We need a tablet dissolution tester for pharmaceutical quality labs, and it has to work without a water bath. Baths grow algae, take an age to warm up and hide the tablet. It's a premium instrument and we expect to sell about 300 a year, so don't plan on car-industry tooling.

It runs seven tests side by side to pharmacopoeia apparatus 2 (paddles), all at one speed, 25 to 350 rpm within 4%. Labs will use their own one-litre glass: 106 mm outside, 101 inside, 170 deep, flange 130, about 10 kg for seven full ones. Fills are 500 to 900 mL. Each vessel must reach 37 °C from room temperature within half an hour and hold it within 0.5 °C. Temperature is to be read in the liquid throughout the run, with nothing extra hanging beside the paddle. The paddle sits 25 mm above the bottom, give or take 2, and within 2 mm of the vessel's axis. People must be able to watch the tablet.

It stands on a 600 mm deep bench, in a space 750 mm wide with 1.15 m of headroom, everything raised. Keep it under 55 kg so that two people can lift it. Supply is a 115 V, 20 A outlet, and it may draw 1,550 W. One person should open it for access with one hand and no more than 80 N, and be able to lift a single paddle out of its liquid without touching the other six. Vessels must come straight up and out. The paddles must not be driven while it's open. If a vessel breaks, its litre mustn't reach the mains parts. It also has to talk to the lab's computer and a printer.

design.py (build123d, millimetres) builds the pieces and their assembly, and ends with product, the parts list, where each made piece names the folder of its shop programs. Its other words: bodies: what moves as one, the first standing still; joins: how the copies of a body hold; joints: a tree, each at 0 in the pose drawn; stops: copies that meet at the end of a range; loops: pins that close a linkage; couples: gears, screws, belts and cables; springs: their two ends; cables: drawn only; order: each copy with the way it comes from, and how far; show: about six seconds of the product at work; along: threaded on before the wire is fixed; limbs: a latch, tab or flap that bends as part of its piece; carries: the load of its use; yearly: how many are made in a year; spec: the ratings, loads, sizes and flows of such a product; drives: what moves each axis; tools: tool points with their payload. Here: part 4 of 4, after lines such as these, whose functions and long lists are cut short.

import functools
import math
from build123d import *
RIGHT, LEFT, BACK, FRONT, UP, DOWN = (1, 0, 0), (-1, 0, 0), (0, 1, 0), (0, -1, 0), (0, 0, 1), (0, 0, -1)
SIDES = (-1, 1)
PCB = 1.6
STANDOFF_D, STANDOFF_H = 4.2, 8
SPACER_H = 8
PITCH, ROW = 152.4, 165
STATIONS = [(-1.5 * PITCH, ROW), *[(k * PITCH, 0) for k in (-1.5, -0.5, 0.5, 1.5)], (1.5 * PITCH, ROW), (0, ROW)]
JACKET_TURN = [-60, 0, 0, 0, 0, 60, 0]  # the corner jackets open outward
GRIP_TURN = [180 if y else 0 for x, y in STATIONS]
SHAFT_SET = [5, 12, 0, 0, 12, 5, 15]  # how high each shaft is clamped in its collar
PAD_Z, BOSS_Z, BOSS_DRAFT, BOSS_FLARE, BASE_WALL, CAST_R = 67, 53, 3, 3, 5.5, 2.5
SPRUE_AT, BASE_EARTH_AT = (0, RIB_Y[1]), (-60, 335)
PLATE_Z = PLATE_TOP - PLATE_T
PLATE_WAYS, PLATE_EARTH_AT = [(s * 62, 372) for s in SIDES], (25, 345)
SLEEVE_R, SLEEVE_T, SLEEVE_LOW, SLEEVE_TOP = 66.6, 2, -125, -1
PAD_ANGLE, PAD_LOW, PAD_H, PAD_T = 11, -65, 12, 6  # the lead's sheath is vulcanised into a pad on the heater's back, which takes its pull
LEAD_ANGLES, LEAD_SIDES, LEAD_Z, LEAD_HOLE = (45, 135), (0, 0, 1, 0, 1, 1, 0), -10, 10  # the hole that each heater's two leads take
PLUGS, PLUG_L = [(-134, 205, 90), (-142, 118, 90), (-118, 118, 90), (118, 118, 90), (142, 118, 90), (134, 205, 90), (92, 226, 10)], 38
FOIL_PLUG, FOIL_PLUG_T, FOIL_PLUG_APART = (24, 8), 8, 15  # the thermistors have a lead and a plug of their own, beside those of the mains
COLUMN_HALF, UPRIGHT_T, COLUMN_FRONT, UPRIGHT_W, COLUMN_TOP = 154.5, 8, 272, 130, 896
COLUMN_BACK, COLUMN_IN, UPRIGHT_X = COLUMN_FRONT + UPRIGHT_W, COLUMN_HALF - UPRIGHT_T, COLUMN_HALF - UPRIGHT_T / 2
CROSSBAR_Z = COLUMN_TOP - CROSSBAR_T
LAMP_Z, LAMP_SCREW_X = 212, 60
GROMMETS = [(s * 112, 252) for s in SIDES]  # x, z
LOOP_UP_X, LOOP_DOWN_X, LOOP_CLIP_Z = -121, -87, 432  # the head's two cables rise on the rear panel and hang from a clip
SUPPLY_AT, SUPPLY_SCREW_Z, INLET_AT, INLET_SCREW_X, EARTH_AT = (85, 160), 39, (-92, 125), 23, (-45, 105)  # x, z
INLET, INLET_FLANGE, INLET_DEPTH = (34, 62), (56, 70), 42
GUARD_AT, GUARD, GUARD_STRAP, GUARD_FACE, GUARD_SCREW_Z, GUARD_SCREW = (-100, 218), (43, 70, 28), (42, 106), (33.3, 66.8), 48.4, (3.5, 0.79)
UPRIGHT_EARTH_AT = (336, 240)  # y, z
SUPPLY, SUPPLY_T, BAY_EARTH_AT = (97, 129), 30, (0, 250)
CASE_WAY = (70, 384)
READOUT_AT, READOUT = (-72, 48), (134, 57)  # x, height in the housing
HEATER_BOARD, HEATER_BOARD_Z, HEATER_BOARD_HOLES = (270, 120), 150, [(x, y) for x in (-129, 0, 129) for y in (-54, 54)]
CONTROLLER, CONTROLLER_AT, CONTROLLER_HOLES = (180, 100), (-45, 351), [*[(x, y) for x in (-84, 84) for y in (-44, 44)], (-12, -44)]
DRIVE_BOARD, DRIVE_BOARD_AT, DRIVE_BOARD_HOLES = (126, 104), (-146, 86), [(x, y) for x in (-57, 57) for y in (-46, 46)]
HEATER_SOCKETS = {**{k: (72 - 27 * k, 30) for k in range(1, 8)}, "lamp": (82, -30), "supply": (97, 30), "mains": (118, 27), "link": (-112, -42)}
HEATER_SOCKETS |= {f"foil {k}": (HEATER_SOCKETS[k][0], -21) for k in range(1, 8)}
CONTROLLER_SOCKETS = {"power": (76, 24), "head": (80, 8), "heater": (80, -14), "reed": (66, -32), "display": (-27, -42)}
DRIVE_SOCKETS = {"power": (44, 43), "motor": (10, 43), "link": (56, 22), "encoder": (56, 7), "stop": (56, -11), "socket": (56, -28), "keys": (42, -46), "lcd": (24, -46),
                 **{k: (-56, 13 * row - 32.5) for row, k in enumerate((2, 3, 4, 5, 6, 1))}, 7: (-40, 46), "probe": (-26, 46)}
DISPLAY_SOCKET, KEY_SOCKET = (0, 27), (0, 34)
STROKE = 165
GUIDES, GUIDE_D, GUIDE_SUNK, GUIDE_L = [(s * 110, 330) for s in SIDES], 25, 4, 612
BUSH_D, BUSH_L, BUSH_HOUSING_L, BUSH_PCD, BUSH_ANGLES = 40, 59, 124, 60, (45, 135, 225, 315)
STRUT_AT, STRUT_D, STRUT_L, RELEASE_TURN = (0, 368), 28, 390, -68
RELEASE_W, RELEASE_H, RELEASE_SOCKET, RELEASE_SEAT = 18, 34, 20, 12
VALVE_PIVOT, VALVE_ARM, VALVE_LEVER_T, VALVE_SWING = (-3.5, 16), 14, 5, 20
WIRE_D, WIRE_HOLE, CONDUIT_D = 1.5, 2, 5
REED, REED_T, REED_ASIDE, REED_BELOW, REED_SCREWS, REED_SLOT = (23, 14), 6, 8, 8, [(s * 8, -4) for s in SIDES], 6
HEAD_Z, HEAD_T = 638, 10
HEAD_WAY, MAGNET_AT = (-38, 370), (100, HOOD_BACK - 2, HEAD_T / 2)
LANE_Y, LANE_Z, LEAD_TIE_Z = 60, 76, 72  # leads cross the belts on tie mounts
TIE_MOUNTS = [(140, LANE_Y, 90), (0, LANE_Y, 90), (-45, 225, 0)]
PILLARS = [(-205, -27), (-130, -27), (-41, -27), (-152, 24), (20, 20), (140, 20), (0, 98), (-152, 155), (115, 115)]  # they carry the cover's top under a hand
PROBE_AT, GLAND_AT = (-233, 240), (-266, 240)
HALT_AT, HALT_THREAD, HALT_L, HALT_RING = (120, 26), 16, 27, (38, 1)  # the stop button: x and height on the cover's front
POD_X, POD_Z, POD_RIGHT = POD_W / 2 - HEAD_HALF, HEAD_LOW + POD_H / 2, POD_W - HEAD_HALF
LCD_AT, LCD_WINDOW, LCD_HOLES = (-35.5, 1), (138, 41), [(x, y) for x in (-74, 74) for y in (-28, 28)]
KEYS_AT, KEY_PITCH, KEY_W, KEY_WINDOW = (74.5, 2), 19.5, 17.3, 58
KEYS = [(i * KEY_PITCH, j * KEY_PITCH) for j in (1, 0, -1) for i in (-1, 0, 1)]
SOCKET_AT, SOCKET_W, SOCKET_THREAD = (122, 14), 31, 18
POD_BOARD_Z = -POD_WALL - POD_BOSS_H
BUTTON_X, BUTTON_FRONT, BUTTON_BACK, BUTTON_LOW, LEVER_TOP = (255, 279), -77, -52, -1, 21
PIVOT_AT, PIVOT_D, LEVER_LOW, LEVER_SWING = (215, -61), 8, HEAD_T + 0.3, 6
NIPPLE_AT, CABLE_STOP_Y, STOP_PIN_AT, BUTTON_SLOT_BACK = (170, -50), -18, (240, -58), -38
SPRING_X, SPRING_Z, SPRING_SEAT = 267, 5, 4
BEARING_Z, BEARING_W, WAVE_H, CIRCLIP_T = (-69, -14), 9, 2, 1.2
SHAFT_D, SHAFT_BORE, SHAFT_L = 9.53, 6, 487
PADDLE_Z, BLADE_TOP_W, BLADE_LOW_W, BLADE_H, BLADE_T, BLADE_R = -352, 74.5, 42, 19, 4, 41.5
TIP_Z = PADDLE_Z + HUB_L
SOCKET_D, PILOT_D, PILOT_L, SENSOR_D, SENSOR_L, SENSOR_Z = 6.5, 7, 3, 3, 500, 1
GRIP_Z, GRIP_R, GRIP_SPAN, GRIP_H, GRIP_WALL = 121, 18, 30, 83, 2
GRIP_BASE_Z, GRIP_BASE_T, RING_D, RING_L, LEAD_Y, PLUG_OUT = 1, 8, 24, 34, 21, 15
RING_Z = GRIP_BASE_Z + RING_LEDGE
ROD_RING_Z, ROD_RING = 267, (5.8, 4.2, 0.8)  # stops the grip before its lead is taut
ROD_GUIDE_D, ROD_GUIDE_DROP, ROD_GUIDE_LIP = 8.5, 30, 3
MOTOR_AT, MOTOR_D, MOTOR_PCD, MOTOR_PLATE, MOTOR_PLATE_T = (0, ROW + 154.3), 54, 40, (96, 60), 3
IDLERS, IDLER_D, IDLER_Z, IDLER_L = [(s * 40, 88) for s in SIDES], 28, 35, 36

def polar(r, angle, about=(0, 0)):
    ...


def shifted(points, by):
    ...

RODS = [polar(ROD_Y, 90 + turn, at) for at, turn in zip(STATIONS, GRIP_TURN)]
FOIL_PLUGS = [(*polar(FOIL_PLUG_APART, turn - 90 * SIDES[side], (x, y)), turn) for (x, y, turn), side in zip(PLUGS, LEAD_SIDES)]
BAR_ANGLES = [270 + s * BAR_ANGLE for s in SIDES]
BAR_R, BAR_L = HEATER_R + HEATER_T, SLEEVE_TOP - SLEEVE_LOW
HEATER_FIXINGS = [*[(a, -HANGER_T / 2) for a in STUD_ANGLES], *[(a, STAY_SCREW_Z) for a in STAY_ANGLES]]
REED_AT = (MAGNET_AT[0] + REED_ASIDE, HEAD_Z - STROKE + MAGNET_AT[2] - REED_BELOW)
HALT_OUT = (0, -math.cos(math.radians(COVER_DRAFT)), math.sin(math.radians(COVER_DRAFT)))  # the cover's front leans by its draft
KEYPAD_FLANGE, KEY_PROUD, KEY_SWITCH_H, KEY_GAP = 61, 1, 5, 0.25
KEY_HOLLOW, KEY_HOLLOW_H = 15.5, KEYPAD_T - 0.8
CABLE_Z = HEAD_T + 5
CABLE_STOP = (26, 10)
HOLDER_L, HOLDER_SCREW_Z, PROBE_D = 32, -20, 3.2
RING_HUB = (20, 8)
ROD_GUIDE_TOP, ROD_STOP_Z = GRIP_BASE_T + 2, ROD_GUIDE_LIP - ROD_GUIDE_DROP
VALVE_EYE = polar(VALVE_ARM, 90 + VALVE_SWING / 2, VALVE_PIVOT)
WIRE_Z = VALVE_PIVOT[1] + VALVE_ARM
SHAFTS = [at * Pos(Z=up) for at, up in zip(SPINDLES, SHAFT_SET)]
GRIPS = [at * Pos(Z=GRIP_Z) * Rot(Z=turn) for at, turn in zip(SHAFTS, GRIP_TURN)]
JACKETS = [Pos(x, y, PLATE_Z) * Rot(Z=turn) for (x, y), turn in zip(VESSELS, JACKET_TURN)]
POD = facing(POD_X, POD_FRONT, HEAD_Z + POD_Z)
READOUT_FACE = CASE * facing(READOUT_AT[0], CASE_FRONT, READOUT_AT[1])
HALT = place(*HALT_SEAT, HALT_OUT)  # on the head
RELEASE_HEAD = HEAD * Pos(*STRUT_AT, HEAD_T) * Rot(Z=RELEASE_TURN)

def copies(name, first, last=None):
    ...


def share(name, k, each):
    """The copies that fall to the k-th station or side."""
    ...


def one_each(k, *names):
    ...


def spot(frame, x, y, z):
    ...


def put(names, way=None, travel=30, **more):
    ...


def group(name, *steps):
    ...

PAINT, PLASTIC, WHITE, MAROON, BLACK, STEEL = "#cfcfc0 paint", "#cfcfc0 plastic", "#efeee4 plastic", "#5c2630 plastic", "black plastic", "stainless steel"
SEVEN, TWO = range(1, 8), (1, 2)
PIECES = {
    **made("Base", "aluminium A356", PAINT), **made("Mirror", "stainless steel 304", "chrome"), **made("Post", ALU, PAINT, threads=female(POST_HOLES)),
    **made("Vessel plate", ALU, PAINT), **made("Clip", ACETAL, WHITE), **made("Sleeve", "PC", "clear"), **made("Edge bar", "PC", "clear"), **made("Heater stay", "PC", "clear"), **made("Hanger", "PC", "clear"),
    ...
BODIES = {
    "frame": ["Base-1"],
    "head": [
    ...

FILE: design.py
JOINS = [
    ["Mirror-1", "Base-1", "glue"],  # elastic adhesive, with a bead round the edge against spills
    ["Spirit level-1", "Vessel plate-1", "glue"], ["Magnet-1", "Head plate-1", "glue"], ["Edge trim-1", "Column cover-1", "glue"],
    ["Display overlay-1", "Display chassis-1", "glue"], ["Fascia overlay-1", "Pod-1", "glue"], ["Stop label-1", "Head cover-1", "glue"], ["Head sill-1", "Head plate-1", "glue"], ["Earth stud-1", "Bay door-1", "press"], ["Earth stud-2", "Bay panel-1", "press"],
    ["Gauge pad-1", "Column cover-1", "glue"], ["Depth gauge-1", "Gauge pad-1", "glue"],  # the pad's two halves part by hand
    *[[c, "Rear panel-1", "glue"] for c in copies("Cable clip", 1, 4)], *[[c, "Head plate-1", "glue"] for c in copies("Tie mount", 1, 3)],
    *[[c, "Head plate-1", "glue"] for c in ["Lever stop pin-1", *copies("Grip rod", 1, 7)]],  # retaining compound
    *[[c, "Bay panel-1", "press"] for c in copies("Bay standoff", 1, 6)],
    *[[c, "Bay door-1", "press"] for c in copies("Inlet nut", 1, 2)],
    *[[c, "Vessel plate-1", "press"] for c in copies("Cable bush", 1, 2)], ["Gas spring seal-1", "Vessel plate-1", "press"],
    *[[c, "Display chassis-1", "press"] for name, count in (("Controller standoff", 5), ("Display standoff", 4), ("Hood nut", 4)) for c in copies(name, 1, count)],
    *[[c, "Display board-1", "solder"] for c in copies("LED field", 1, 4)],
    *[[c, f"Idler roller-{k}", "glue"] for k in TWO for c in share("Idler bearing outer", k, 2)],  # retaining compound
    *[[f"Buffer-{k}", f"Stop collar-{k}", "glue"] for k in TWO], *[[f"Stop tube-{k}", "Vessel plate-1", "rests"] for k in TWO],
    *[join for k in SEVEN for join in [
        [f"Sleeve-{k}", f"Hanger-{k}", "glue"],  # solvent cement
        *[[c, f"Sleeve-{k}", "glue"] for c in share("Edge bar", k, 2) + share("Heater stay", k, 2)],
        *[[c, f"Heater-{k}", "glue"] for c in share("Thermal cut-out", k, 2)],  # silicone adhesive
        *[[c, "Vessel plate-1", "glue"] for c in one_each(k, "Heater plug", "Thermistor plug")],
        *[[c, f"Spindle-{k}", "press"] for c in [*share("Spindle bearing inner", k, 2), f"Nose-{k}", f"Drive cap-{k}"]],  # bearings on k5 journals, nose and cap on knurls
        [f"Collar-{k}", f"Shaft-{k}", "clamp"],
        [f"Drive pin-{k}", f"Collar-{k}", "glue"],  # retaining compound, on the floor of its hole
        [f"Lead tie-{k}", f"Grip rod-{k}", "tie"],
        [f"Shaft tip-{k}", f"Shaft-{k}", "weld"],  # pulsed TIG, ground flush, and checked for runout on V-blocks
        [f"Paddle blade-{k}", f"Paddle hub-{k}", "weld"],
        [f"Temperature sensor-{k}", f"Shaft tip-{k}", "glue"],  # its end is dipped in conductive epoxy, and pushed home through the funnel
        *[[c, f"Grip base-{k}", "glue"] for c in one_each(k, "Slip ring stator", "Sensor plug")],
        [f"Rod guide-{k}", f"Grip base-{k}", "press"],
        [f"Grip left-{k}", f"Grip right-{k}", "glue"],
    ]],
]

SHAFT_TRAVEL = [HEAD_T + ROD_RING_Z - GRIP_Z - GRIP_BASE_Z - ROD_STOP_Z - up for up in SHAFT_SET]  # head and shaft up, a blade stands at z = 468, and the rim of a vessel that clears the clips at 460
JOINTS = [
    {"name": "lift", "type": "slide", "on": "frame", "moves": "head", "at": [*GUIDES[0], HEAD_Z - BUSH_HOUSING_L / 2], "axis": UP, "range": [-STROKE, 0], "after": {"release": LEVER_SWING}, "holds_by": ["Gas spring rod-1", "Gas spring-1"]},
    {"name": "release", "type": "hinge", "on": "head", "moves": "release", "at": [*PIVOT_AT, HEAD_Z + CABLE_Z], "axis": UP, "range": [0, LEVER_SWING]},
    {"name": "valve lever", "type": "hinge", "on": "head", "moves": "valve lever", "at": spot(RELEASE_HEAD, VALVE_PIVOT[0], 0, VALVE_PIVOT[1]), "axis": [*polar(1, RELEASE_TURN + 90), 0]},
    {"name": "rotor", "type": "hinge", "on": "head", "moves": "rotor", "at": [*MOTOR_AT, HEAD_Z], "axis": DOWN},
    *[{"name": f"idler {k}", "type": "hinge", "on": "head", "moves": f"idler {k}", "at": [*at, HEAD_Z + IDLER_Z], "axis": DOWN} for k, at in zip(TWO, IDLERS)],
    *[joint for k, at, travel in zip(SEVEN, STATIONS, SHAFT_TRAVEL) for joint in [
        {"name": f"spindle {k}", "type": "hinge", "on": "head", "moves": f"spindle {k}", "at": [*at, HEAD_Z + BEARING_Z[1]], "axis": DOWN},
        {"name": f"shaft {k}", "type": "slide", "on": f"spindle {k}", "moves": f"stirrer {k}", "at": [*at, HEAD_Z], "axis": UP, "range": [0, travel], "holds_by": one_each(k, "Shaft O-ring", "Shaft")},
        {"name": f"swivel {k}", "type": "hinge", "on": f"stirrer {k}", "moves": f"grip {k}", "at": [*at, HEAD_Z + GRIP_Z + RING_L / 2], "axis": DOWN},
    ]],
]
STOPS_MET = [
    {"joint": "lift", "at": -STROKE, "between": ["Bush housing-1", "Stop tube-1"]}, {"joint": "lift", "at": 0, "between": ["Head plate-1", "Buffer-1"]},
    *[{"joint": "release", "at": at, "between": ["Release lever-1", "Lever stop pin-1"]} for at in (0, LEVER_SWING)],
    *[{"joint": f"shaft {k}", "at": 0, "between": one_each(k, "Collar", "Drive cap")} for k in SEVEN],
    *[{"joint": f"shaft {k}", "at": travel, "between": one_each(k, "Rod guide", "Rod ring")} for k, travel in zip(SEVEN, SHAFT_TRAVEL)],
]
COUPLES = [
    {"follows": "valve lever", "drive": "release", "ratio": VALVE_SWING / LEVER_SWING, "cable": True},
    {"follows": "rotor", "drive": "spindle 7", "between": ["Motor pulley-1", "Main pulley-1"], "belt": "Motor belt-1"},
    *[{"follows": f"spindle {k}", "drive": "spindle 7", "between": [f"Spindle pulley-{k}", f"Spindle pulley-{7 if k < 4 else 8}"], "belt": "Left belt-1" if k < 4 else "Right belt-1"} for k in range(1, 7)],
    *[{"follows": f"idler {k}", "drive": "spindle 7", "between": [f"Idler roller-{k}", f"Spindle pulley-{6 + k}"], "belt": name, "crossed": True}
      for k, name in zip(TWO, ("Left belt-1", "Right belt-1"))],
]


def jacket_steps(k):
    def way(angle, sense=1):
        return (*polar(sense, angle + JACKET_TURN[k - 1]), 0)

    screws = [put(c, way(a, -1), 12) for c, (a, _) in zip(share("Heater screw", k, 4), HEATER_FIXINGS)]
    return group(f"jacket {k}", put(f"Hanger-{k}"), put(f"Heater-{k}", DOWN, 20), *screws[:2], put(share("Heater stay", k, 2), DOWN, 20), *screws[2:], put(share("Thermal cut-out", k, 2), way(90), 10),
                 put(f"Sleeve-{k}", DOWN, 130), put(share("Edge bar", k, 2), DOWN, 130), put(f"Jacket spring-{k}", way(270), 15),
                 *[put(c, way(a), 15) for c, a in zip(share("Jacket screw", k, 2), BAR_ANGLES)])


def bearing(name, k):
    return [f"{name} bearing inner-{k}", f"{name} bearing outer-{k}"]


def cartridge_steps(k):
    return [group(f"quill {k}", put(f"Spindle-{k}"), put(bearing("Spindle", 2 * k - 1), DOWN, 25), put(f"Bearing spacer-{k}", UP, 155), put(bearing("Spindle", 2 * k), UP, 110), put(f"Nose-{k}", DOWN, 15)),
            group(f"cartridge {k}", put(f"Spindle housing-{k}"), put(f"@quill {k}", UP, 100), put(f"Wave spring-{k}", UP, 100), put(f"Circlip-{k}", UP, 100)),
            group(f"cap {k}", put(f"Drive cap-{k}"), put(f"Shaft O-ring-{k}", DOWN, 20))]


def stirrer_steps(k):
    side = (*polar(1, GRIP_TURN[k - 1]), 0)
    return [group(f"collar {k}", put(f"Collar-{k}"), put(f"Drive pin-{k}", DOWN, 10)),
            group(f"swivel {k}", put(f"Grip base-{k}"), put(f"Rod guide-{k}", UP, 40), put(f"Sensor plug-{k}", DOWN, 10), put(one_each(k, "Slip ring rotor", "Slip ring stator"), UP, 15)),
            group(f"cup {k}", put(f"Grip right-{k}"), put(f"Grip left-{k}", [-v for v in side], 25)),
            group(f"stirrer {k}", put(f"Shaft-{k}"), put(f"Shaft tip-{k}", DOWN, 15), put(f"Temperature sensor-{k}", UP, SHAFT_L + 5), put(f"@collar {k}", UP, 100), put(f"Collar screw-{k}", BACK, 15),
                  put(f"@swivel {k}", UP, 90), put(f"Slip ring screw-{k}", RIGHT, 10), put(f"@cup {k}", UP, 60), put(share("Grip screw", k, 2), DOWN, 20)),
            group(f"paddle {k}", put(f"Paddle hub-{k}"), put(f"Paddle blade-{k}", DOWN, 20))]


def both_sides(name, each, travel=25):
    return [put(share(name, k, each), way, travel) for k, way in zip(TWO, (LEFT, RIGHT))]


ORDER = [
    put("Base-1"),
    *[group(f"foot {k}", put(f"Foot-{k}"), put(f"Foot nut-{k}", UP, 30)) for k in range(1, 5)],
    *[put(f"@foot {k}", DOWN, 25) for k in range(1, 5)],
    put("Mirror-1", UP, 15), put("Earth washer-3", UP, 10), put("Earth screw-1", UP, 15),
    put(copies("Upright", 1, 2), UP, 15), put(copies("Upright screw", 1, 6), DOWN, 50),
    group("bay", put("Bay panel-1"), put(copies("Bay standoff", 1, 6), FRONT, 10), put("Earth stud-2", FRONT, 15), put("Earth washer-2", BACK, 15), put("Earth nut-2", BACK, 15),
          put(copies("Grommet", 1, 2), FRONT, 10), put("Lamp-1", FRONT, 10), put(copies("Lamp screw", 1, 2), BACK, 10), put("Heater board-1", BACK, 10), put(copies("Heater board screw", 1, 6), BACK, 10)),
    put("@bay", path=[[0, 0, 5], [0, -40, 0]]), put(copies("Bay screw", 1, 4), FRONT, 15),
    put("Earth washer-5", RIGHT, 10), put("Earth screw-3", RIGHT, 15), put("Earth washer-6", LEFT, 10), put("Earth screw-4", LEFT, 15),
    *[jacket_steps(k) for k in SEVEN],
    group("vessel deck", put("Vessel plate-1"), put("Spirit level-1", UP, 10), *[put(f"@jacket {k}", DOWN, 20) for k in SEVEN], put(copies("Hanger screw", 1, 14), DOWN, 130),
          put(copies("Heater plug", 1, 7), DOWN, 130), put(copies("Thermistor plug", 1, 7), DOWN, 130), put(copies("Clip", 1, 21), UP, 15), put(copies("Clip screw", 1, 21), UP, 15), put(copies("Guide rod", 1, 2), UP, 10), put(copies("Guide screw", 1, 2), DOWN, 30),
          put(copies("Cable bush", 1, 2), UP, 15), put("Earth washer-4", DOWN, 10), put("Earth screw-2", DOWN, 15), put(copies("Post", 1, 2), DOWN, 15), put(copies("Post top screw", 1, 2), UP, 25)),
    put("@vessel deck", UP, 760), *both_sides("Plate screw", 2), put(copies("Post foot screw", 1, 2), DOWN, 50),
    put(["Gas spring-1", "Gas spring rod-1"], UP, 240), put("Gas spring seal-1", UP, 380), put("Gas spring nut-1", UP, 30),
    put(copies("Stop tube", 1, 2), UP, 620),
    group("rear panel", put("Rear panel-1"), put("Reed switch-1", FRONT, 10), put(copies("Reed screw", 1, 2), BACK, 10), put(copies("Cable clip", 1, 4), FRONT, 10)),
    put("@rear panel", BACK, 20), put(copies("Rear screw", 1, 6), BACK, 15),  # the harness is laid in its clips from the front
    group("column cover", put("Column cover-1"), put("Edge trim-1", DOWN, 10)),
    put("@column cover", path=[[0, 0, 10], [0, -140, 0]]), put(copies("Cover spacer", 1, 4), UP, 175), *both_sides("Column cover screw", 2),
    *[step for k in SEVEN for step in cartridge_steps(k)],
    *[group(f"carriage {k}", put(f"Bush housing-{k}"), *[put(c, UP, 125) for c in share("Ball bushing", k, 2)]) for k in TWO],
    *[group(f"roller {k}", put(f"Idler roller-{k}"), put(bearing("Idler", 2 * k - 1), DOWN, 10), put(f"Idler spacer-{k}", UP, 35), put(bearing("Idler", 2 * k), UP, 10)) for k in TWO],
    *[group(f"idler {k}", put(f"Idler post-{k}"), put(f"@roller {k}", UP, 40), put(f"Idler washer-{k}", UP, 10), put(f"Idler screw-{k}", UP, 10)) for k in TWO],
    group("adjuster", put("Cable adjuster-1"), put("Adjuster nut-1", FRONT, 15)), group("cable stop", put("Cable stop-1"), put("@adjuster", BACK, 15)),
    group("motor", put(["Motor-1", "Motor shaft-1"]), put("Motor plate-1", UP, 25), put("Motor pulley-1", UP, 25), put("Motor pulley screw-1", FRONT, 10), put(copies("Motor screw, thread lock", 1, 4), UP, 25)),
    group("head", put("Head plate-1"), put("Lever stop pin-1", UP, 15), put("Magnet-1", BACK, 10),
          *[put(f"@cartridge {k}", DOWN, 100) for k in SEVEN], put(copies("Housing screw", 1, 21), UP, 20),
          *[put(f"@carriage {k}", DOWN, 10) for k in TWO], put(copies("Bush screw", 1, 8), UP, 25),  # the right housing's are finger-tight, until the head is on its rods
          put("@motor", UP, 120), put(copies("Motor plate screw, thread lock", 1, 4), UP, 15),
          put("Main pulley-1", UP, 80), put("Pulley screw-9", FRONT, 25), put("Motor belt-1", in_place="threaded"),
          put(copies("Spindle pulley", 1, 7), UP, 65), put(copies("Pulley screw", 1, 7), FRONT, 15), put("Spindle pulley-8", UP, 45), put("Pulley screw-8", FRONT, 15),
          put("Left belt-1", in_place="threaded"), put("Right belt-1", in_place="threaded"),  # endless belts, laid slack over the flanges and then tensioned
          *[put(f"@idler {k}", UP, 70) for k in TWO], put(copies("Idler bolt washer", 1, 2), DOWN, 10), put(copies("Idler bolt", 1, 2), DOWN, 25), *[put(f"@cap {k}", UP, 15) for k in SEVEN],
          put(copies("Grip rod", 1, 7), UP, 15), put(copies("Lead tie", 1, 7), in_place="tied"), put(copies("Tie mount", 1, 3), UP, 10), put("Grommet-3", UP, 15), put(copies("Cover pillar", 1, len(PILLARS)), UP, 10),
          put(copies("Board spacer", 1, 4), UP, 10), put("Drive board-1", UP, 80), put(copies("Drive board screw", 1, 4), UP, 20),
          put("Release lever-1", UP, 25), put("Button spring-1", DOWN, 15), put("Lever pivot-1", UP, 15), put("Pivot screw-1", DOWN, 25), put("Cable nipple-1", UP, 15),
          put("@cable stop", UP, 10), put(copies("Cable stop screw", 1, 2), UP, 20),
          put("Gland-1", DOWN, 10), put("Probe holder-1", DOWN, 15), put("Calibration probe-1", DOWN, 115), put("Thumb screw-1", RIGHT, 15),
          put("Shroud-1", DOWN, 130), put(copies("Shroud screw", 1, 3), DOWN, 15)),
    put("@head", UP, 450), put(["Release head-1", "Valve lever-1"], UP, 15),  # the head is pushed down to its stops, and the right housing's screws are tightened there
    put(copies("Buffer", 1, 2), UP, 260), put(copies("Stop collar", 1, 2), UP, 260), put(copies("Stop screw", 1, 2), FRONT, 15),
    group("cover", put("Head cover-1"), put("Stop label-1", HALT_OUT, 10), put("Stop button-1", HALT_OUT, 40), put("Stop button nut-1", [-v for v in HALT_OUT], 40)),
    put("@cover", UP, 300), *both_sides("Head cover screw", 2),  # the stop button's lead is plugged in through the pod's opening
    put("Head sill-1", DOWN, 10), put("Sill screw-1", DOWN, 15),
    group("pod", put("Pod-1"), put("Fascia overlay-1", FRONT, 10), put("Key socket-1", FRONT, 30), put("Key socket nut-1", BACK, 50), put("LCD-1", BACK, 50), put("Keypad-1", BACK, 50),
          put("Key board-1", BACK, 50), put(copies("Fascia screw", 1, 8), BACK, 50)),
    put("@pod", FRONT, 50), put(copies("Pod screw", 1, 2), DOWN, 15),
    put("Crossbar-1", UP, 20), *both_sides("Crossbar screw", 2),
    group("readout", put("Display board-1"), put(copies("LED field", 1, 4), FRONT, 10)),
    group("top housing", put("Display chassis-1"), put("Grommet-4", UP, 10), put(copies("Controller standoff", 1, 5), DOWN, 10), put(copies("Display standoff", 1, 4), FRONT, 10),
          put(copies("Hood nut", 1, 2), RIGHT, 10), put(copies("Hood nut", 3, 4), LEFT, 10), put("Display overlay-1", FRONT, 10), put("@readout", BACK, 20), put(copies("Display screw", 1, 4), BACK, 10)),
    put("@top housing", UP, 10), put(copies("Chassis screw", 1, 4), UP, 15), put("Controller board-1", path=[[0, 0, 0.3], [0, -9, 0], [0, 0, 95]]), put(copies("Controller screw", 1, 5), UP, 10),
    put("Display hood-1", UP, 100), *both_sides("Hood screw", 2),
    group("bay door", put("Bay door-1"), put("Earth stud-1", BACK, 15), put(copies("Inlet nut", 1, 2), FRONT, 10), put("Earth washer-1", FRONT, 15), put("Earth nut-1", FRONT, 15),
          put("Mains inlet-1", BACK, 45), put(copies("Inlet screw", 1, 2), BACK, 10), put("Power supply-1", FRONT, 10), put(copies("Supply screw", 1, 2), BACK, 10),
          put("Ground-fault interrupter-1", FRONT, 15), put(copies("Interrupter screw", 1, 2), BACK, 10)),
    put("@bay door", BACK, 50), put(copies("Door screw", 1, 4), BACK, 15),
    *[step for k in SEVEN for step in [*stirrer_steps(k), put(f"@stirrer {k}", UP, 460), put(f"@paddle {k}", path=[[0, 0, -200], [0, -330, 0]])]],
    put(copies("Rod ring", 1, 7), UP, 10), put("Gauge pad-1", RIGHT, 10), put("Depth gauge-1", RIGHT, 10),
]


def run(body, *corners, radius=15):
    """Points and directions along straight lines, with each corner rounded."""
    corners = [Vector(*c) for c in corners]
    points = []
    for k, (a, b) in enumerate(zip(corners, corners[1:])):
        way, cut = (b - a).normalized(), min(radius, 0.49 * (b - a).length)
        points += [(a + way * cut * (k > 0), way), (b - way * cut * (k < len(corners) - 2), way)]
    return [[body, [round(v, 2) for v in at], [round(v, 3) for v in way]] for at, way in points]


def on_head(*corners, **more):
    return run("head", *[(x, y, HEAD_Z + z) for x, y, z in corners], **more)


def cable(d, colour, *runs):
    return {"d": d, "finish": f"{colour} rubber", "through": [point for points in runs for point in points]}


def to_heater_board(name, y):
    """The last two corners of a cable that goes into a socket; likewise for the controller and the drive board."""
    x, z = -HEATER_SOCKETS[name][0], HEATER_BOARD_Z + HEATER_SOCKETS[name][1]
    return (x, y, z), (x, COLUMN_FRONT + STANDOFF_H + (5 if HEATER_SOCKETS[name][1] < 0 else 12), z)


def to_controller(name, height):
    (x, y), = shifted([CONTROLLER_SOCKETS[name]], CONTROLLER_AT)
    return (x, y, COLUMN_TOP + height), (x, y, COLUMN_TOP + STANDOFF_H + PCB + 5)


def to_drive_board(name, height):
    (x, y), = shifted([DRIVE_SOCKETS[name]], DRIVE_BOARD_AT)
    return (x, y, height), (x, y, HEAD_T + SPACER_H + PCB + 5)


def heater_leads(k):
    """Two sheathed leads, each from the heater's pad through the sleeve to its own plug, and on through a grommet to its own socket on the board:
    the red one for mains (both zones, and the common core through both cut-outs), the white one for the thermistors' pair."""
    side = SIDES[LEAD_SIDES[k - 1]]

    def lead(d, colour, plug_at, length, drop, aside, rise, in_grommet, lane, socket):
        (x, y, turn), angle, z = plug_at, LEAD_ANGLES[LEAD_SIDES[k - 1]] + side * aside, PAD_LOW + PAD_H / 2 + rise
        plug = lambda along: (*polar(along, turn, (x, y)), PLATE_Z - drop)
        way = [(90 + side * (PAD_ANGLE - 1), BAR_R + 3, z), (90 + side * 28, BAR_R + 5, z), (angle, BAR_R + 3.5, z + 13), (angle, BAR_R + 3, LEAD_Z), (angle, SLEEVE_R + 20, LEAD_Z)]
        (gx, gz), = shifted([in_grommet], GROMMETS[k > 3])
        rear = [(gx, COLUMN_FRONT - 16, gz), (gx, lane, gz), (to_heater_board(socket, 0)[0][0], lane, 222), *to_heater_board(socket, lane)]
        return [cable(d, colour, run("frame", *[spot(JACKETS[k - 1], *polar(r, a), z) for a, r, z in way], *[plug(-34)] * (k < 7), plug(-length / 2))),
                cable(d, colour, run("frame", plug(length / 2), plug(length / 2 + 8), *[(gx, 160, gz)] * (y < ROW), *rear))]

    return [*lead(4.6, "red", PLUGS[k - 1], PLUG_L, 6, 1.3, -2, polar(4.6, 90 * k + 45), 310 + 2 * k, k),
            *lead(2.5, "white", FOIL_PLUGS[k - 1], FOIL_PLUG[0], FOIL_PLUG_T / 2, -2.4, 3, polar(5.8, 90 * k), 315 + 2 * k, f"foil {k}")]


def sensor_leads(k):
    """Two pairs from the thermometer's top to the slip ring, and on to the plug; from the plug a four-core lead, coiled round the rod and tied to it, to the drive board."""
    shaft, grip, (x, y), turn = SHAFTS[k - 1], GRIPS[k - 1], RODS[k - 1], GRIP_TURN[k - 1] - 90
    top, hub = TIP_Z + SENSOR_Z + SENSOR_L, GRIP_Z + RING_Z + RING_L + RING_HUB[1]
    pairs = [run(f"stirrer {k}", *[spot(shaft, x_, 0.7 * s, z) for x_, z in ((0, top - 1), (0, top + 7), (-8, top + 7), (-8, hub))]) for s in SIDES]
    pairs += [run(f"grip {k}", *[spot(grip, 0.7 * s, y_, z) for y_, z in ((RING_D / 2, 24), (LEAD_Y, 24), (LEAD_Y, GRIP_BASE_Z + GRIP_BASE_T))], radius=7) for s in SIDES]
    start, quarters = GRIP_Z + SHAFT_SET[k - 1] - PLUG_OUT - 5, 4 * COIL_TURNS
    rise = (COIL_LOW - start) / quarters
    coil = [[f"grip {k}" if q < quarters / 2 else "head", [round(v, 2) for v in (*polar(COIL_R, turn + 90 * q, (x, y)), HEAD_Z + start + rise * q)], [*[round(v) for v in polar(1, turn + 90 * q + 90)], round(rise / (COIL_R * math.pi / 2), 3)]]
            for q in range(1, quarters + 1)]
    away, lane = polar(16, turn + 90, polar(COIL_R, turn, (x, y))), LANE_Y + 2.2 * (k - 5)
    over_belts = [(away[0], lane, COIL_LOW), (-110, lane, COIL_LOW)] if 2 < k < 7 else []
    round_rod = [(away[0], y - 14, COIL_LOW)] if k == 1 else []
    lead = run(f"grip {k}", *[spot(grip, 0, LEAD_Y, GRIP_BASE_Z - PLUG_OUT + dz) for dz in (2, -1)])
    return [*[cable(1.2, "white", pair) for pair in pairs], cable(2, "black", lead, coil, on_head((*away, COIL_LOW), *over_belts, *round_rod, *to_drive_board(k, COIL_LOW), radius=8))]


def probe_cord():
    """From the probe's handle a plain lead, then a hanging loop of close coils, and on through the gland."""
    y = GLAND_AT[1]
    loop = Spline(*[(x, y, HEAD_Z + z) for x, z in CORD_LOOP])
    quarters = 4 * round(loop.length / CORD_PITCH)
    coils = []
    for q in range(quarters + 1):
        along = loop % (q / quarters)
        across = lambda angle: Vector(BACK) * math.cos(angle) + along.cross(Vector(BACK)) * math.sin(angle)
        way = (across((q + 1) * math.pi / 2) + along * CORD_PITCH / (2 * math.pi * CORD_R)).normalized()
        coils.append(["head", [round(v, 2) for v in loop @ (q / quarters) + across(q * math.pi / 2) * CORD_R], [round(v, 3) for v in way]])
    return cable(3, "black", on_head((*PROBE_AT, -HOLDER_L - 33), (*PROBE_AT, -74), (CORD_LOOP[0][0], y + CORD_R, CORD_LOOP[0][1] + 6)), coils,
                 on_head((*GLAND_AT, CORD_LOOP[-1][1] + 12), (*GLAND_AT, 60), (-172, 205, 60), *to_drive_board("probe", 60)))


def up_the_column(x, name, lane):
    """Along the rear panel, through the crossbar, to a socket of the controller."""
    way = polar(4.5, 90 * lane + 45, CASE_WAY)
    return [(x, REAR_LANE, CROSSBAR_Z - 60), (*way, CROSSBAR_Z - 20), (*way, COLUMN_TOP + 36 + 4 * lane), *to_controller(name, 36 + 4 * lane)]


def into_head(name, lane):
    """Up through the head plate, over the tie mount and the belts, to a socket of the drive board."""
    way, x, height = polar(4.5, 90 * lane + 45, HEAD_WAY), TIE_MOUNTS[-1][0] + (2.5, -2.5, -7, 7)[lane], LANE_Z + 2.5
    return [(*way, -30), (*way, height), (x, 300, height), (x, 205, height), *to_drive_board(name, height)]


def service_loop(side, lane):
    """Up the rear panel, over, down through the clip, and in a hanging bight to the head; the bight sinks by half of the lift."""
    up, down, top, low = LOOP_UP_X - 3 * side, LOOP_DOWN_X + 3 * side, LOOP_CLIP_Z + 29 + 3 * side, LOOP_CLIP_Z - 35 + 3 * side
    way = polar(4.5, 90 * lane + 45, HEAD_WAY)
    return [(up, REAR_LANE, 345), (up, REAR_LANE, top), (down, REAR_LANE, top), (down, REAR_LANE, low), (*way, low), (*way, low + 35)]


REAR_LANE, COIL_R, COIL_TURNS, COIL_LOW = COLUMN_BACK - 3.5, 6.2, 11, LANE_Z + 1
CORD_LOOP, CORD_R, CORD_PITCH = [(-218, -98), (-226, -148), (-244, -167), (-263, -148), (-270, -100), (GLAND_AT[0], -48)], 4, 4  # x and height of the coils' centre line
SUPPLY_TOP, SUPPLY_Y = SUPPLY_AT[1] + SUPPLY[1] / 2, COLUMN_BACK - SUPPLY_T / 2
INLET_Y, EARTH_Y, BAY_EARTH_Y = COLUMN_BACK + 2 - INLET_DEPTH, COLUMN_BACK - 1.5, COLUMN_FRONT + 1.5
GUARD_Y = COLUMN_BACK + 0.5 - GUARD[2]
LEFT_WAY, RIGHT_WAY = PLATE_WAYS
CONDUIT_Y = CABLE_STOP_Y + CABLE_STOP[1] / 2 + 8
CONDUIT = on_head((NIPPLE_AT[0], CONDUIT_Y, CABLE_Z), (NIPPLE_AT[0], 90, CABLE_Z), *[(*polar(r, RELEASE_TURN, STRUT_AT), HEAD_T + WIRE_Z) for r in (155, RELEASE_SEAT)], radius=45)
MOTOR_LEADS = [(-MOTOR_D / 2 + 1, MOTOR_AT[1], -75), (-20, MOTOR_AT[1], -94)]

# Rails: 115 V, 11.5 A, by a C19 cord with a 20 A plug, the 16 A inlet and breaker and the ground-fault interrupter to the heater board (2.5 mm2, each wire in a sleeve), which passes it to its watchdog relay and,
#   by a T3.15 A fuse, to the supply. The supply has its own line filter, and the heaters are switched at zero volts.
#   24 V 4.5 A from the supply to the drive board (5 A fuse) and the controller (1 A fuse), and from there by the heater board to the lamp (0.1 A, 0.25 A fuse); 5 V from a step-down module on the controller (1 A), the drive board and the heater board (0.5 A each).
# Motor, 2.7 A rated and 4.2 A peak: MOSFET stage with shunt on the drive board, in series with a relay, motor lead. Encoder: drive board, encoder lead.
# Reed switch (head down): the motor relay's coil returns through it, by the head lead's fourth core, so raising the head cuts the motor without any program; the controller reads it too, and stops the heaters.
# Stop button: one contact is in series with the motor relay's coil; the other carries the coil current of the heater board's watchdog relay, by two more cores of the head lead and of the heater board's link.
#   The drive board reads it too, and nothing starts anew before a key is pressed.
# Heaters, 0.9 A or 1.7 A a vessel: a T2.5 A fuse for each jacket and a solid-state relay for each zone, behind the watchdog relay. A jacket's two relays are wired so that only one can be on:
#   seven jackets would draw 12.2 A, and the controller lets only six heat at once: 10.4 A, and the unit 11.5 A. The two cut-outs lie in series in the common core.
# Foil thermistors: converter on the heater board, by leads and plugs that carry no mains. They limit the foil to 95 C, and between pulses they read the glass: a jacket is shut off when they part from its shaft's thermometer,
#   as with a lifted shaft, a low fill or an empty station.
# Thermometers and calibration probe: four-wire inputs of the drive board, by slip ring and coiled lead, against a 0.02% 5 ppm/K resistor (0.06 K, and 0.03 K more when the board warms by 20 K).
# Earth: from the inlet to the bay door's stud, and on to the supply and the bay panel's stud; from there to the base and the vessel plate, and from the plate's screw to both uprights;
#   the paint is masked under each toothed washer, and on the bay door under the interrupter's strap. A lead from the door's stud earths the supply's 0 V, and with it the shells of the ports.
# The six leads that leave the bay door each hang in a bight, with 150 or more to spare.
# LCD, keys, the keys' three lamps and memory key: drive board. LED fields: display board, by the controller's display lead. Head and controller talk over RS-485.
CABLES = [
    *[cable(4, colour, run("frame", (INLET_AT[0] + dx, INLET_Y, INLET_AT[1] + 12), (INLET_AT[0] + dx, 348, INLET_AT[1] + 12), (INLET_AT[0] + dx, 348, 195), (INLET_AT[0] + dx, GUARD_Y, 195)))
      for colour, dx in (("black", 7), ("white", -7))],
    *[cable(4, colour, run("frame", (INLET_AT[0] + dx, GUARD_Y, 241), (INLET_AT[0] + dx, 345 - dz, 241), (15, 345 - dz, 241), (15, 338 - dz, 177 + dz),
                           *[(x, y, z + dz) for x, y, z in to_heater_board("mains", 338 - dz)])) for colour, dx, dz in (("black", 7, -3.75), ("white", -7, 3.75))],
    cable(3, "green", run("frame", (INLET_AT[0], INLET_Y, INLET_AT[1] - 14), (INLET_AT[0], 340, INLET_AT[1] - 14), (EARTH_AT[0] - 25, 340, EARTH_AT[1]), (EARTH_AT[0] - 25, EARTH_Y, EARTH_AT[1]), (EARTH_AT[0] - 4, EARTH_Y, EARTH_AT[1]), radius=10)),
    cable(3, "green", run("frame", (EARTH_AT[0] + 4, EARTH_Y, EARTH_AT[1]), (SUPPLY_AT[0] - SUPPLY[0] / 2, EARTH_Y, EARTH_AT[1]))),
    cable(3, "green", run("frame", (EARTH_AT[0], EARTH_Y, EARTH_AT[1] + 4), (EARTH_AT[0], EARTH_Y, 225), (EARTH_AT[0], 372, 225), (EARTH_AT[0], 368, 90), (-25, 356, 90), (-25, 356, 262), (-25, BAY_EARTH_Y, 262),
                          (BAY_EARTH_AT[0] - 4, BAY_EARTH_Y, BAY_EARTH_AT[1] + 1.5), radius=12)),
    cable(3, "green", run("frame", (BAY_EARTH_AT[0], BAY_EARTH_Y, BAY_EARTH_AT[1] - 4), (BAY_EARTH_AT[0], BAY_EARTH_Y, 230), (BAY_EARTH_AT[0], 326, 230), (BAY_EARTH_AT[0], 326, 88), (-30, BASE_EARTH_AT[1], PAD_Z + 1.5),
                          (BASE_EARTH_AT[0] + 4, BASE_EARTH_AT[1], PAD_Z + 1.5), radius=10)),
    cable(3, "green", run("frame", (BAY_EARTH_AT[0] + 4, BAY_EARTH_Y, BAY_EARTH_AT[1]), (PLATE_EARTH_AT[0], BAY_EARTH_Y, BAY_EARTH_AT[1]), (PLATE_EARTH_AT[0], 305, PLATE_Z - 1.5), (PLATE_EARTH_AT[0], PLATE_EARTH_AT[1] - 4, PLATE_Z - 1.5), radius=10)),
    *[cable(3, "green", run("frame", (PLATE_EARTH_AT[0] + 4 * s, PLATE_EARTH_AT[1], PLATE_Z - 1.5), (s * (COLUMN_IN - 1.5), UPRIGHT_EARTH_AT[0], PLATE_Z - 1.5),
                            (s * (COLUMN_IN - 1.5), UPRIGHT_EARTH_AT[0], UPRIGHT_EARTH_AT[1] + 4))) for s in SIDES],
    cable(3, "green", run("frame", (EARTH_AT[0] + 3, EARTH_Y, EARTH_AT[1] + 3), (10, EARTH_Y, 160), (10, EARTH_Y, SUPPLY_TOP + 15), (55, EARTH_Y, SUPPLY_TOP + 15), (55, SUPPLY_Y + 8, SUPPLY_TOP))),
    cable(5, "black", run("frame", (45, SUPPLY_Y, SUPPLY_TOP), (45, SUPPLY_Y, 256), (45, 335, 256), (45, 335, 100), (-65, 335, 100), (-65, 327, 165), *to_heater_board("supply", 325))),
    cable(4, "white", run("frame", (GROMMETS[0][0], COLUMN_FRONT - 7, LAMP_Z + 17), (GROMMETS[0][0], COLUMN_FRONT - 12, GROMMETS[0][1]), (GROMMETS[0][0], 300, GROMMETS[0][1]), (-HEATER_SOCKETS["lamp"][0], 305, 225), *to_heater_board("lamp", 305), radius=12)),
    cable(4, "grey", run("frame", (125, SUPPLY_Y, SUPPLY_TOP), (125, SUPPLY_Y, 252), (125, 358, 252), (125, 358, 130), (RIGHT_WAY[0] + 10, 362, 130), (RIGHT_WAY[0] + 6, 362, 235), (RIGHT_WAY[0] - 4, RIGHT_WAY[1] + 3, 262), (RIGHT_WAY[0] - 4, RIGHT_WAY[1] + 3, 305), (67, REAR_LANE, 345), *up_the_column(67, "power", 1))),
    cable(4, "grey", run("frame", *to_heater_board("link", 345)[::-1], (112, 345, 245), (RIGHT_WAY[0] + 4, RIGHT_WAY[1] + 3, 252), (RIGHT_WAY[0] + 4, RIGHT_WAY[1] + 3, 305), (72, REAR_LANE, 345), *up_the_column(72, "heater", 2))),

    cable(4, "grey", run("frame", (REED_AT[0] + 8, REAR_LANE, REED_AT[1] + REED[1] / 2), (REED_AT[0] + 8, REAR_LANE, 540), (83, REAR_LANE, 600), *up_the_column(83, "reed", 3))),
    cable(4, "grey", run("frame", *to_controller("display", READOUT_AT[1] + DISPLAY_SOCKET[1])[::-1], spot(READOUT_FACE, *DISPLAY_SOCKET, -STANDOFF_H - PCB - 5))),
    cable(5, "grey", run("frame", (65, SUPPLY_Y, SUPPLY_TOP), (65, 395, 260), (24, 394, 260), (24, 392, 160), (-30, 390, 160), (*LEFT_WAY, 175), (*LEFT_WAY, 303), (LOOP_UP_X - 3, 376, 303), *service_loop(1, 1), radius=20), on_head(*into_head("power", 1))),
    cable(4, "grey", run("frame", *up_the_column(78, "head", 0)[::-1], (78, REAR_LANE, 400), (78, 390, 375), (40, 390, 300), (LOOP_UP_X + 3, 390, 300), *service_loop(-1, 0)), on_head(*into_head("link", 0))),
    *[cable(d, colour, on_head(start, (-45, *start[1:]), (-45, 350, start[2] + 10), (*polar(4.5, 90 * lane + 45, HEAD_WAY), -55), *into_head(name, lane)[1:], radius=12))
      for d, colour, start, name, lane in ((4, "red", MOTOR_LEADS[0], "motor", 2), (3.5, "grey", MOTOR_LEADS[1], "encoder", 3))],
    cable(4, "grey", run("head", spot(POD, LCD_AT[0], LCD_AT[1] + 20, POD_BOARD_Z - 9), (POD_X + LCD_AT[0], -8, HEAD_Z + 65), (-122, 4, HEAD_Z + 65), *[(x, y, HEAD_Z + z) for x, y, z in to_drive_board("lcd", 65)])),
    cable(4, "grey", run("head", *[spot(POD, KEYS_AT[0] + KEY_SOCKET[0], KEYS_AT[1] + KEY_SOCKET[1], POD_BOARD_Z - out) for out in (6, 28)], (-102, -20, HEAD_Z + 70), *[(x, y, HEAD_Z + z) for x, y, z in to_drive_board("keys", 68)])),
    cable(4, "grey", run("head", *[spot(POD, *SOCKET_AT, -out) for out in (23, 105)], (-55, 58, HEAD_Z + 58), *[(x, y, HEAD_Z + z) for x, y, z in to_drive_board("socket", 58)])),
    cable(4, "grey", on_head(spot(HALT, 0, 0, HALT_RING[1] - HALT_L + 1), (HALT_AT[0], -30, 26), (5, -28, 28), (5, 24, 62), (-50, 66, 64), *to_drive_board("stop", 64))),
    *[lead for k in SEVEN for lead in heater_leads(k) + sensor_leads(k)],
    probe_cord(),
    # Bowden cable: the wire slides from the release lever's nipple through adjuster and conduit to the valve's lever; the conduit's bends are of radius 120 or more
    cable(WIRE_D, "grey", run("release", (*NIPPLE_AT, HEAD_Z + CABLE_Z), (NIPPLE_AT[0], NIPPLE_AT[1] + 8, HEAD_Z + CABLE_Z)), on_head((NIPPLE_AT[0], CABLE_STOP_Y - 5, CABLE_Z), (NIPPLE_AT[0], CABLE_STOP_Y, CABLE_Z)), CONDUIT,
          run("valve lever", *[spot(RELEASE_HEAD, VALVE_EYE[0] + out, 0, VALVE_EYE[1]) for out in (3, 0)])) | {"finish": STEEL},
    cable(CONDUIT_D, "black", CONDUIT),
]

KEY_FREE, KEY_TILT = KEY_HOLLOW / 2 - 0.5, 4
KEY_LIMBS = [{"name": f"key {k}", "of": "Keypad-1", "box": [[x - KEY_FREE, y - KEY_FREE, 1], [x + KEY_FREE, y + KEY_FREE, KEY_PROUD - POD_BOARD_Z + 1]],
              "at": spot(POD * Pos(*KEYS_AT, POD_BOARD_Z), x, y + KEY_FREE, (KEY_HOLLOW_H + KEY_PROUD - POD_BOARD_Z) / 2), "axis": RIGHT, "range": [0, KEY_TILT]} for k, (x, y) in enumerate(KEYS, 1)]

product = {
    "name": "Bathless seven-station tablet dissolution tester",
    "yearly": 300,
    "pieces": PIECES,
    "bodies": BODIES,
    "joins": JOINS,
    "joints": JOINTS,
    "stops": STOPS_MET,
    "loops": [{"between": ["head", f"grip {k}"], "type": "slot", "at": [*at, HEAD_Z + GRIP_Z + up + GRIP_BASE_Z + ROD_STOP_Z - ROD_GUIDE_LIP / 2], "axis": BACK, "along": UP} for k, at, up in zip(SEVEN, RODS, SHAFT_SET)],
    "couples": COUPLES,
    "limbs": KEY_LIMBS,
    "springs": [{"copy": "Button spring-1", "from": ["release", [SPRING_X, BUTTON_BACK - SPRING_SEAT, HEAD_Z + SPRING_Z]], "to": ["head", [SPRING_X, BUTTON_SLOT_BACK + SPRING_SEAT, HEAD_Z + SPRING_Z]]}],
    "drives": [{"joint": "spindle 7", "by": ["Motor-1", "Motor shaft-1"], "rated": 0.75, "peak": 1.15, "speed": 2100}],  # 5:1 to all seven spindles, 350 rpm; the peak is what 4.2 A gives
    "tools": [{"on": f"Paddle blade-{k}", "at": [*at, HEAD_Z + PADDLE_Z + up], "payload_kg": 0.1} for k, at, up in zip(SEVEN, STATIONS, SHAFT_SET)],
    "cables": CABLES,
    "order": ORDER,
    "show": [
        {"move": {"release": LEVER_SWING}, "seconds": 0.3}, {"move": {"lift": -STROKE}, "seconds": 1.2}, {"move": {"release": 0}, "seconds": 0.2},
        {"move": {"key 5": KEY_TILT}, "seconds": 0.1}, {"move": {"key 5": 0}, "seconds": 0.1}, {"move": {"spindle 7": 1080}, "seconds": 2.6, "steady": True},
        {"move": {"release": LEVER_SWING}, "seconds": 0.2}, {"move": {"lift": 0}, "seconds": 1}, {"move": {"release": 0}, "seconds": 0.2},
        {"move": {f"shaft {k}": min(SHAFT_TRAVEL) for k in SEVEN}, "seconds": 0.6}, {"move": {f"shaft {k}": 0 for k in SEVEN}, "seconds": 0.5},
    ],
    "carries": [{"on": ["Vessel plate-1"], "newtons": 100}],  # seven full vessels
    "spec": {
        "size": [660, 508, 991],
        "grams": 45000,
        "volts": 115, "watts": 1550,  # six lower zones and the supply take 1327, and the rest is for the heaters' tolerance
        "hot": dict.fromkeys(copies("Heater", 1, 7), 95),  # the foil at its thermistors' limit
    },
}
